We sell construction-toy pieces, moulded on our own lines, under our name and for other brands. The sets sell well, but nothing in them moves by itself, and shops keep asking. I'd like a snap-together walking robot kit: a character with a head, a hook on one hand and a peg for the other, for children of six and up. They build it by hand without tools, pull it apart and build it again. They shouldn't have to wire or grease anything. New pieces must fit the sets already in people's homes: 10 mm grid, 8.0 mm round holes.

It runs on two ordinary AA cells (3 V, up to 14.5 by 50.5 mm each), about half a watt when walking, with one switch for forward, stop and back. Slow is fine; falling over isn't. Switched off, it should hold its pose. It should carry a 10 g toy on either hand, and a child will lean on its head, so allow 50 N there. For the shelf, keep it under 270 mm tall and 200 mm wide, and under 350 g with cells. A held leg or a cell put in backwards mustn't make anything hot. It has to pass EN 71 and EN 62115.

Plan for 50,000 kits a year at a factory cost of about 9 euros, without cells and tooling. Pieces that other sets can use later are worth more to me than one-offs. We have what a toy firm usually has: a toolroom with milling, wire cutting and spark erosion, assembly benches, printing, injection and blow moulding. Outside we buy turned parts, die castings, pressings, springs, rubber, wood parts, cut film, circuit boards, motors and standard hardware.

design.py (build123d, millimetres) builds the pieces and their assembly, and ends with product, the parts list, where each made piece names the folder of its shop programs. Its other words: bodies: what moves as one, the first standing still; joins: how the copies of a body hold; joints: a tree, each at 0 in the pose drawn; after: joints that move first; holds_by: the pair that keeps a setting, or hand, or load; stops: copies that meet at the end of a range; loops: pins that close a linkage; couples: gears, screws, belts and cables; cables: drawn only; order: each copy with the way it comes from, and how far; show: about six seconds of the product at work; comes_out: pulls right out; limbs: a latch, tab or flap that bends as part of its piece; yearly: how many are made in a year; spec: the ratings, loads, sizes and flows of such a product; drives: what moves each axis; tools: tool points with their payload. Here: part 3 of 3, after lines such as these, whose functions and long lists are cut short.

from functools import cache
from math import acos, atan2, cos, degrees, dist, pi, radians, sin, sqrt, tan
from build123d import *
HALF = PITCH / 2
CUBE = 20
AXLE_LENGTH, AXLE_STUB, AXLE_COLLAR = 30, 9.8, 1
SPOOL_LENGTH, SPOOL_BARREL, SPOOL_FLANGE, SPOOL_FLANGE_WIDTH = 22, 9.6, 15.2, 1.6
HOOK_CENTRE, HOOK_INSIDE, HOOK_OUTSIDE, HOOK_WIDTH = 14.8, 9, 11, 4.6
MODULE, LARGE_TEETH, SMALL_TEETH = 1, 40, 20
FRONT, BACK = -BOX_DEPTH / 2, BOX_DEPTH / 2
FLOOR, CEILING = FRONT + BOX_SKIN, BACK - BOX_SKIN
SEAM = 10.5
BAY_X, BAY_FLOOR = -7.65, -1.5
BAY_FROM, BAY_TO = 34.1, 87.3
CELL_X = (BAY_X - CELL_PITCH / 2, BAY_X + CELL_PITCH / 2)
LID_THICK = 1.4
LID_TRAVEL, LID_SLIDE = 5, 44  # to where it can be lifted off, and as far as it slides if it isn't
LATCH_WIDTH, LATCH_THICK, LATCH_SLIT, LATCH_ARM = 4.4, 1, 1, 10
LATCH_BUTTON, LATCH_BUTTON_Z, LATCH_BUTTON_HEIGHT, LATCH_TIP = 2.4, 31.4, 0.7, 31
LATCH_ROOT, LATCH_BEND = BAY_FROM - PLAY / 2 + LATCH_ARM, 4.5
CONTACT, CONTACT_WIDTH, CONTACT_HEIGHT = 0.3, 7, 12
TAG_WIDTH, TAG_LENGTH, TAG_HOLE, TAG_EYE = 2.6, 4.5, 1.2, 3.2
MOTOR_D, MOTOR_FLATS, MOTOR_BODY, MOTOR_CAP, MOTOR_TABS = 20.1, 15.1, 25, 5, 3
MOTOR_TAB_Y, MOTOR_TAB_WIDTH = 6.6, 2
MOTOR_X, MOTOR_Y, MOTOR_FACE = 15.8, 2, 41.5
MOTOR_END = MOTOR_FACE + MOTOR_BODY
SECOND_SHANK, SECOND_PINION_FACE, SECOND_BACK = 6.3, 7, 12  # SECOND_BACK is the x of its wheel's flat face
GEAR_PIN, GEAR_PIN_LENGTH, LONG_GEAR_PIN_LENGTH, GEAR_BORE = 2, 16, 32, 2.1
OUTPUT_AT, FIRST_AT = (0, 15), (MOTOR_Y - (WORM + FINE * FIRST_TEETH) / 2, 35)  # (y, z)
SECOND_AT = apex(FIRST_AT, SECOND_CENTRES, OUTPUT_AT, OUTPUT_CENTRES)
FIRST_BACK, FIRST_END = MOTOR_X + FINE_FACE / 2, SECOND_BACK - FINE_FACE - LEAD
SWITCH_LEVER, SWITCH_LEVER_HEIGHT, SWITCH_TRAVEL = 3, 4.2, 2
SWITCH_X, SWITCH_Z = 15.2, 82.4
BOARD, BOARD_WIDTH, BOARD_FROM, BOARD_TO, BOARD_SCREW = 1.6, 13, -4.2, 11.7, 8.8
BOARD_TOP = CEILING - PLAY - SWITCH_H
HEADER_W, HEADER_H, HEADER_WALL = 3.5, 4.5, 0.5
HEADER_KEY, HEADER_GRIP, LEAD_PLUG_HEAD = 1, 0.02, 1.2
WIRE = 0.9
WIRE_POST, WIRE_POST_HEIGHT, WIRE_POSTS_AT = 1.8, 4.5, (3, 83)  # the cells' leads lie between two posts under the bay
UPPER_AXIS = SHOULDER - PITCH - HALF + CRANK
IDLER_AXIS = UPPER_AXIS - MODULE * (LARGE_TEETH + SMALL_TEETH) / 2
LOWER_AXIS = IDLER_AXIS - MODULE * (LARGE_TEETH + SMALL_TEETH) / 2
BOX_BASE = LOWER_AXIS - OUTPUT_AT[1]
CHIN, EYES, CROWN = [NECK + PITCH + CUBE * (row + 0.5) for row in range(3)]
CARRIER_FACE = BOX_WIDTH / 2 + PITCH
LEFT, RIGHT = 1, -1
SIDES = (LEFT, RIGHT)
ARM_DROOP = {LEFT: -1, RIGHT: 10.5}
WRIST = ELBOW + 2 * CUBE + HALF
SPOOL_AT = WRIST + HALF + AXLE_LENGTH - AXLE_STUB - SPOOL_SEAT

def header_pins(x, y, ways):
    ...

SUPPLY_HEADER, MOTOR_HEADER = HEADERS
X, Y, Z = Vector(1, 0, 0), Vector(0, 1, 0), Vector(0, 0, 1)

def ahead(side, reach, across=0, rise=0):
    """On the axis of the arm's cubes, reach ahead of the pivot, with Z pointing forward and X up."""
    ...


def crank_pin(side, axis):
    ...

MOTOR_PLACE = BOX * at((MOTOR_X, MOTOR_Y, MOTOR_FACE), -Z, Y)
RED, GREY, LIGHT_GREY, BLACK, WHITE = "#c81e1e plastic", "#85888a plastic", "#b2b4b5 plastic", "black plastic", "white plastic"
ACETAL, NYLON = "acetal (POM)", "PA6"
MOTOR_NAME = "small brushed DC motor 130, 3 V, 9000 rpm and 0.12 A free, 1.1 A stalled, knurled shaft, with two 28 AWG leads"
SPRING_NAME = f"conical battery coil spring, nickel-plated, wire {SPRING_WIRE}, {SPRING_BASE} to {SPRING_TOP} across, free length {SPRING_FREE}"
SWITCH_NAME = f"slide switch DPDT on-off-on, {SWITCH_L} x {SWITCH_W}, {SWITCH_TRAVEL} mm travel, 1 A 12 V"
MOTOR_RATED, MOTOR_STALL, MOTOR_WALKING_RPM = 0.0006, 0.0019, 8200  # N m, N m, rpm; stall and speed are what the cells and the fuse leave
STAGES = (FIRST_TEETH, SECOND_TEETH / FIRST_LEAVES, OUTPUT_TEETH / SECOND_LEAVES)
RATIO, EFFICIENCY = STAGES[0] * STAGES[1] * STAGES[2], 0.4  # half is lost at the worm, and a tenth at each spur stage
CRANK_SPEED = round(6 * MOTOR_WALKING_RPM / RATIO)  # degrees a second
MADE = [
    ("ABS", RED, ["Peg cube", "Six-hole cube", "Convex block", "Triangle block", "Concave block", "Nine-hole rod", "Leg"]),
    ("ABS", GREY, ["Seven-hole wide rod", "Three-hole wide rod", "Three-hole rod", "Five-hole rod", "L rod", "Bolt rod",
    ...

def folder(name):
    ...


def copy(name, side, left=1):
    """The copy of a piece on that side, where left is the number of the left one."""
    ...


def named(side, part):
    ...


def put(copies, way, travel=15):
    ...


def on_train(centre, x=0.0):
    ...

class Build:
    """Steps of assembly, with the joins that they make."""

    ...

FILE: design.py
def motor_box():
    """The back shell lies open side up and takes everything; the front shell goes on last."""
    train = Build("Inner gear plate-1")
    train.fit("Long gear pin-1", X, "Inner gear plate-1", travel=40)
    train.fit("Gear pin-1", X, "Inner gear plate-1", travel=20)
    train.fit("Output shaft-1", X, travel=50)
    train.fit("Second gear-1", X, travel=40)
    train.fit("First gear-1", X, travel=20)
    train.fit("Outer gear plate-1", X, ["Gear pin-1", "Long gear pin-1"])
    motor = Build("Motor-1")
    motor.steps[0]["put"].append("Motor rotor-1")
    motor.fit("Motor worm-1", -Z, "Motor rotor-1")
    board = Build("Switch board-1")
    board.steps.append(put(["Switch-1", "Switch lever-1"], Y))
    board.joins.append(["Switch-1", "Switch board-1", "solder"])
    board.fit("Supply socket-1", -Y, "Switch board-1", "solder")
    board.fit("Lead socket-1", -Y, "Switch board-1", "solder")
    box = Build("Back shell-1")
    box.fit("End contact-2", Y, "Back shell-1", travel=25)
    for name, plate, spring, way in (("minus", "End contact-1", "Cell spring-1", -Z), ("bridge", "Bridge contact-1", "Cell spring-2", Z)):
        sprung = Build(plate)
        sprung.fit(spring, way, plate, "solder")
        box.join(name, sprung, Y, [[plate, "Back shell-1", "press"]], 25)
    box.join("board", board, -Y, travel=25)
    box.steps.append(put("Screw-1", -Y, 20))
    box.fit("Supply plug-1", -Y, "Supply socket-1")  # its two leads are then soldered to the contacts' tags, which stand free under the bay
    box.join("motor", motor, -Y, travel=25)
    box.fit("Lead plug-1", -Y, "Lead socket-1")  # it comes on the motor's leads
    box.join("gear train", train, -Y, travel=30)  # greased
    box.fit("Front shell-1", -Y, "Back shell-1", "snap", 30)
    box.steps += [put(["Screw-2", "Screw-3"], Y, 25), put(["Cell-1", "Cell-2"], Y, 25)]
    box.steps.append({"put": ["Battery lid-1"], "path": [[0, 0, LID_TRAVEL], [0, 10, 0]]})
    box.joins.append(["Battery lid-1", "Back shell-1", "snap"])
    box.fit("Upper chest sticker-1", -Y, "Front shell-1", "glue")
    box.fit("Lower chest sticker-1", -Y, "Front shell-1", "glue")
    return box


def head():
    build = Build("Peg cube-1")
    build.fit("Peg cube-2", Z, "Peg cube-1")
    build.fit("Six-hole cube-1", Z, "Peg cube-2")
    for side in SIDES:
        cheek, button = copy("Peg cube", side, 3), copy("Button pin", side)
        build.fit(cheek, side * X, "Peg cube-2")
        build.fit(copy("Convex block", side), side * X, "Peg cube-1")
        build.fit(copy("Triangle block", side), side * X, "Six-hole cube-1")
        build.fit(copy("Ball pin", side), side * X, cheek)
        build.fit(button, -Y, cheek)
        build.fit(copy("Eye sticker", side), -Y, button, "glue")
    build.fit("Anchor pin-2", -Y, "Peg cube-1")
    build.fit("Three-hole wide rod-1", -Y, "Anchor pin-2")
    build.fit("Anchor pin-1", -Z, "Peg cube-1")
    build.fit("Three-hole rod-1", -Z, "Anchor pin-1")
    return build


def arm_and_hand(side):
    tipped = Plane(Rot(ARM_DROOP[side], 0, 0))
    forward, up = -tipped.y_dir, tipped.z_dir
    elbow, pin, wrist = copy("Peg cube", side, 7), copy("Anchor pin", side, 5), copy("Bolt rod", side)
    build = Build(elbow)
    build.fit(copy("Peg cube", side, 5), -forward, elbow)
    build.fit(copy("L rod", side), -up, elbow)
    build.fit(pin, forward, elbow)
    if side == LEFT:
        build.fit("Three-hole wide rod-2", forward, pin)
        for row in range(2):
            behind, cube, before = f"Anchor pin-{7 + row}", f"Six-hole cube-{2 + row}", f"Anchor pin-{9 + row}"
            build.fit(behind, forward, "Three-hole wide rod-2")
            build.fit(cube, forward, behind)
            build.fit(before, forward, cube)
        build.fit(wrist, forward, ["Anchor pin-9", "Anchor pin-10"])
        build.fit("Five-hole rod-1", X, wrist)
        build.fit("Five-hole rod-2", -X, wrist)
        build.fit("Axle-1", forward, wrist)
    else:
        build.fit("Six-hole cube-4", forward, pin)
        build.fit("Anchor pin-11", forward, "Six-hole cube-4")
        build.fit("Three-hole rod-2", forward, "Anchor pin-11")
        build.fit("Joint pin-3", forward, "Three-hole rod-2", "snap")
        build.fit("Joint pin-4", forward, "Three-hole rod-2", "snap")
        build.fit(wrist, forward, ["Joint pin-3", "Joint pin-4"], "snap")
        build.fit("Axle-2", forward, wrist)
        build.fit("Spool-1", forward, "Axle-2")
        build.fit("Hook-1", forward, "Spool-1")
    return build


def side_frame(side):
    out = side * X
    whole, shoulder = copy("Leg", side), copy("Anchor pin", side, 3)
    build = Build(whole)
    build.fit(copy("Concave block", side), Z, whole)
    build.fit(shoulder, out, whole)
    build.join(named(side, "arm"), arm_and_hand(side), out, [[copy("L rod", side), shoulder, "press"]], 25)
    return build


robot, frames = motor_box(), {side: side_frame(side) for side in SIDES}
robot.join("head", head(), Z, [["Three-hole rod-1", "Front shell-1", "press"]])
for side in SIDES:
    robot.fit(copy("Nine-hole rod", side), side * X, "Front shell-1")
    robot.fit(copy("Motor shaft", side), side * X, "Output shaft-1", travel=25)
    robot.fit(copy("Shaft plug", side), side * X, copy("Nine-hole rod", side), "snap")
    robot.fit(copy("Joint pin", side), side * X, copy("Nine-hole rod", side), "snap")
    robot.fit(copy("Axle-hole gear", side), side * X, copy("Motor shaft", side))
    robot.fit(copy("Round-hole gear", side), side * X, copy("Joint pin", side), "snap")
    robot.fit(copy("Small gear", side), side * X, copy("Shaft plug", side))
for side in SIDES:
    pins, coupler_name = [copy("Long joint pin", side), copy("Long joint pin", side, 3)], copy("Seven-hole wide rod", side)
    robot.fit(pins[0], side * X, copy("Axle-hole gear", side), "snap")
    robot.fit(pins[1], side * X, copy("Round-hole gear", side), "snap")
    robot.fit(coupler_name, side * X, travel=25)
    robot.join(named(side, "frame"), frames[side], side * X, [[copy("Leg", side), pin, "snap"] for pin in pins], 40)
    frames[side].copies += [*pins, coupler_name]


def wire(colour, *points):
    """A lead inside the box, through points in the box's frame, each with its direction."""
    return {"d": WIRE, "finish": colour + " plastic", "through": [["torso", [x, y, BOX_BASE + z], list(way)] for (x, y, z), way in points]}


def plugged(header, pin):
    """Where a lead enters its plug."""
    x, y = header_pins(*header)[pin]
    return (SWITCH_X + x, BOARD_TOP - BOARD - HEADER_H - LEAD_PLUG_HEAD, SWITCH_Z - y), Y


def tag(cell):
    return CELL_X[cell], BAY_FLOOR - TAG_EYE, BAY_TO - CONTACT


def motor_tab(way):
    return MOTOR_X, MOTOR_Y + way * MOTOR_TAB_Y, MOTOR_END + MOTOR_TABS


def clipped(way):
    """Between the two posts under the bay."""
    return (WIRE_POSTS_AT[0], BAY_FLOOR - TAG_EYE - 1, WIRE_POSTS_AT[1] + way * WIRE / 2), X


product = {
    "name": "Hook-handed walking robot from a snap-together kit",
    "yearly": 50000,
    "pieces": {
        **{name: {"folder": folder(name), "material": material, "finish": finish} for material, finish, names in MADE for name in names},
        "Motor": {"bought": MOTOR_NAME, "material": "steel", "finish": "zinc steel", "grams": 16.6},
        "Motor rotor": {"bought": MOTOR_NAME, "material": "steel", "finish": "steel", "grams": 0.27},
        "Switch": {"bought": SWITCH_NAME, "material": "zinc steel", "finish": "zinc steel", "grams": 1.3},
        "Switch lever": {"bought": SWITCH_NAME, "material": "pom", "finish": BLACK, "grams": 0.08},
        "Supply socket": {"bought": "JST ZH header B3B-ZR, 3 ways, 1.5 mm, 1 A", "material": NYLON, "finish": WHITE, "grams": 0.08},
        "Supply plug": {"bought": "JST ZH plug ZHR-3, crimped on two 28 AWG leads, 1 A", "material": NYLON, "finish": WHITE, "grams": 0.08},
        "Lead socket": {"bought": "JST ZH header B2B-ZR, 2 ways, 1.5 mm, 1 A", "material": NYLON, "finish": WHITE, "grams": 0.06},
        "Lead plug": {"bought": "JST ZH plug ZHR-2, crimped on 28 AWG leads, 1 A", "material": NYLON, "finish": WHITE, "grams": 0.06},
        "Cell": {"bought": "CELL AA", "grams": 23},
        "Cell spring": {"bought": SPRING_NAME, "material": "spring steel", "finish": "nickel", "grams": 0.06},
        "Gear pin": {"bought": f"ISO2338 {GEAR_PIN}x{GEAR_PIN_LENGTH}"},
        "Long gear pin": {"bought": f"ISO2338 {GEAR_PIN}x{LONG_GEAR_PIN_LENGTH}"},
        "Screw": {"bought": "TAPPING 2.2x6.5"},
    },

    # The snap pins turn freely in both their holes; each is counted with one of its two bodies
    # Each arm sits on one tight anchor pin, on which a hand can turn it; it is counted as fixed to its frame
    "bodies": {
        "torso": ["Front shell-1"],
        "rotor": ["Motor rotor-1", "Motor worm-1"],
        "first gear": ["First gear-1"],
        "second gear": ["Second gear-1"],
        "crankshaft": ["Output shaft-1"] + [copy(name, side) for name in ("Motor shaft", "Axle-hole gear") for side in SIDES],
        **{named(side, "idler"): [copy("Small gear", side), copy("Shaft plug", side)] for side in SIDES},
        **{named(side, "upper crank"): [copy("Round-hole gear", side)] for side in SIDES},
        **{named(side, "frame"): frames[side].copies for side in SIDES},
        "switch lever": ["Switch lever-1"],
        "battery lid": ["Battery lid-1"],
    },
    "joins": robot.joins,
    "joints": [
        {"name": "crank", "type": "hinge", "on": "torso", "moves": "crankshaft", "at": on_train(OUTPUT_AT), "axis": X},
        {"name": "second gear", "type": "hinge", "on": "torso", "moves": "second gear", "at": on_train(SECOND_AT, SECOND_BACK), "axis": X},
        {"name": "first gear", "type": "hinge", "on": "torso", "moves": "first gear", "at": on_train(FIRST_AT, FIRST_BACK), "axis": X},
        {"name": "rotor", "type": "hinge", "on": "torso", "moves": "rotor", "at": MOTOR_PLACE.position, "axis": Z},
        *[{"name": named(side, part), "type": "hinge", "on": "torso", "moves": named(side, part), "at": [side * CARRIER_FACE, 0, height], "axis": X}
          for side in SIDES for part, height in (("idler", IDLER_AXIS), ("upper crank", UPPER_AXIS))],
        *[{"name": named(side, "crank pin"), "type": "hinge", "on": "crankshaft", "moves": named(side, "frame"),
           "at": crank_pin(side, LOWER_AXIS), "axis": X} for side in SIDES],
        {"name": "switch", "type": "slide", "on": "torso", "moves": "switch lever", "at": [SWITCH_X, CEILING, BOX_BASE + SWITCH_Z], "axis": X,
         "range": [-SWITCH_TRAVEL, SWITCH_TRAVEL], "holds_by": ["Switch lever-1", "Switch-1"]},
        {"name": "lid", "type": "slide", "on": "torso", "moves": "battery lid", "at": [BAY_X, BACK, BOX_BASE + BAY_TO], "axis": Z,
         "range": [0, LID_SLIDE], "comes_out": True, "after": {"latch": LATCH_BEND}, "holds_by": ["Battery lid-1", "Back shell-1"]},
    ],
    "limbs": [{"name": "latch", "of": "Battery lid-1", "at": [BAY_X, BACK - LID_THICK / 2, BOX_BASE + LATCH_ROOT], "axis": -X,
               "range": [0, LATCH_BEND],
               "box": [[BAY_X - (LATCH_WIDTH + LATCH_SLIT) / 2, SEAM, LATCH_TIP - 1],
                       [BAY_X + (LATCH_WIDTH + LATCH_SLIT) / 2, BACK + 1, LATCH_ROOT]]}],
    "stops": [{"joint": "switch", "at": way * SWITCH_TRAVEL, "between": ["Switch lever-1", "Switch-1"]} for way in (1, -1)],
    "loops": [{"between": [named(side, "frame"), named(side, "upper crank")], "at": crank_pin(side, UPPER_AXIS), "axis": X} for side in SIDES],
    "couples": [
        {"follows": "second gear", "drive": "crank", "ratio": -STAGES[2], "between": ["Second gear-1", "Output shaft-1"]},
        {"follows": "first gear", "drive": "second gear", "ratio": -STAGES[1], "between": ["First gear-1", "Second gear-1"]},
        {"follows": "rotor", "drive": "first gear", "ratio": -STAGES[0], "between": ["Motor worm-1", "First gear-1"]},
        *[{"follows": named(side, "idler"), "drive": "crank", "ratio": -LARGE_TEETH / SMALL_TEETH,
           "between": [copy("Small gear", side), copy("Axle-hole gear", side)]} for side in SIDES],
        *[{"follows": named(side, "upper crank"), "drive": named(side, "idler"), "ratio": -SMALL_TEETH / LARGE_TEETH,
           "between": [copy("Round-hole gear", side), copy("Small gear", side)]} for side in SIDES],
    ],
    # Walking asks about 0.015 N m, and at most 0.036, of the rated 0.085. The crank turns 23 times a minute, and 26 on new cells.
    "drives": [{"joint": "crank", "by": ["Motor-1", "Motor rotor-1"], "rated": round(MOTOR_RATED * RATIO * EFFICIENCY, 3),
                "peak": round(MOTOR_STALL * RATIO * EFFICIENCY, 3), "speed": CRANK_SPEED, "brake": False}],
    "tools": [
        {"on": "Hook-1", "at": ahead(RIGHT, SPOOL_AT + SPOOL_LENGTH + HOOK_CENTRE).position, "payload_kg": 0.01},
        {"on": "Axle-1", "at": ahead(LEFT, WRIST + HALF + AXLE_LENGTH - AXLE_STUB).position, "payload_kg": 0.01},
    ],
    # It has no balance control: it leans up to 11 degrees onto the raised foot and shuffles on both.
    # One rail: 3 V from two AA cells in series, 0.16 A walking; stalled, 0.8 A at 3 V and 0.65 A at 2.4 V.
    # Plus end contact - red lead - plug J1.1 - resettable fuse F1 (holds 0.25 A, trips by 0.5 A) - switch SW1.
    # Minus end contact - black lead - plug J1.3 - SW1. J1 has three ways and J2 two, so the plugs can't be swapped.
    # SW1 reverses: plug J2, with 100 nF across it - yellow and blue leads - motor tabs. Its middle position stops the motor.
    # There is no brake, encoder, sensor or fan. The leads are 28 AWG; all four stay on the back shell, and the motor lies between them and the gears.
    "cables": [
        wire("red", (tag(1), -Z), clipped(1), ((7, -6.5, 81.5), (1, 0, -1)), ((10.5, -4.5, 77), (0.3, 0.6, -0.7)), plugged(SUPPLY_HEADER, 0)),
        wire("black", (tag(0), -Z), ((-10, -5, 83), X), clipped(-1), ((6.5, -7, 79.5), (0.7, 0, -1)), ((10.2, -4.7, 73.6), (0.4, 0.8, -0.5)),
             plugged(SUPPLY_HEADER, 2)),
        wire("yellow", (motor_tab(1), -Y), ((15.2, 1, 69.6), -Y), ((14, -3.2, 74), Z), ((14, -3.5, 79), Z), ((17, -3.5, 82), X),
             ((19.8, -3.5, 78.5), -Z), plugged(MOTOR_HEADER, 0)),
        wire("blue", (motor_tab(-1), Z), ((15, -6, 79), Z), ((18, -6, 82), X), ((21, -6, 78.5), -Z), ((20, -3.6, 73.5), (-0.3, 0.8, -0.5)),
             plugged(MOTOR_HEADER, 1)),
    ],
    "order": robot.steps,
    "show": [
        {"move": {"switch": SWITCH_TRAVEL}, "seconds": 0.3},
        {"move": {"crank": 540}, "seconds": round(540 / CRANK_SPEED, 1), "steady": True},
        {"move": {"switch": -SWITCH_TRAVEL}, "seconds": 0.3},
        {"move": {"crank": 360}, "seconds": round(180 / CRANK_SPEED, 1), "steady": True},
        {"move": {"switch": 0}, "seconds": 0.3},
    ],
    "spec": {"size": [None, None, CROWN + CUBE / 2], "grams": 315, "volts": 3, "watts": 0.5,
             "loads": [{"on": "Six-hole cube-1", "newtons": 50, "way": -Z}]},  # a child leans on the head
}
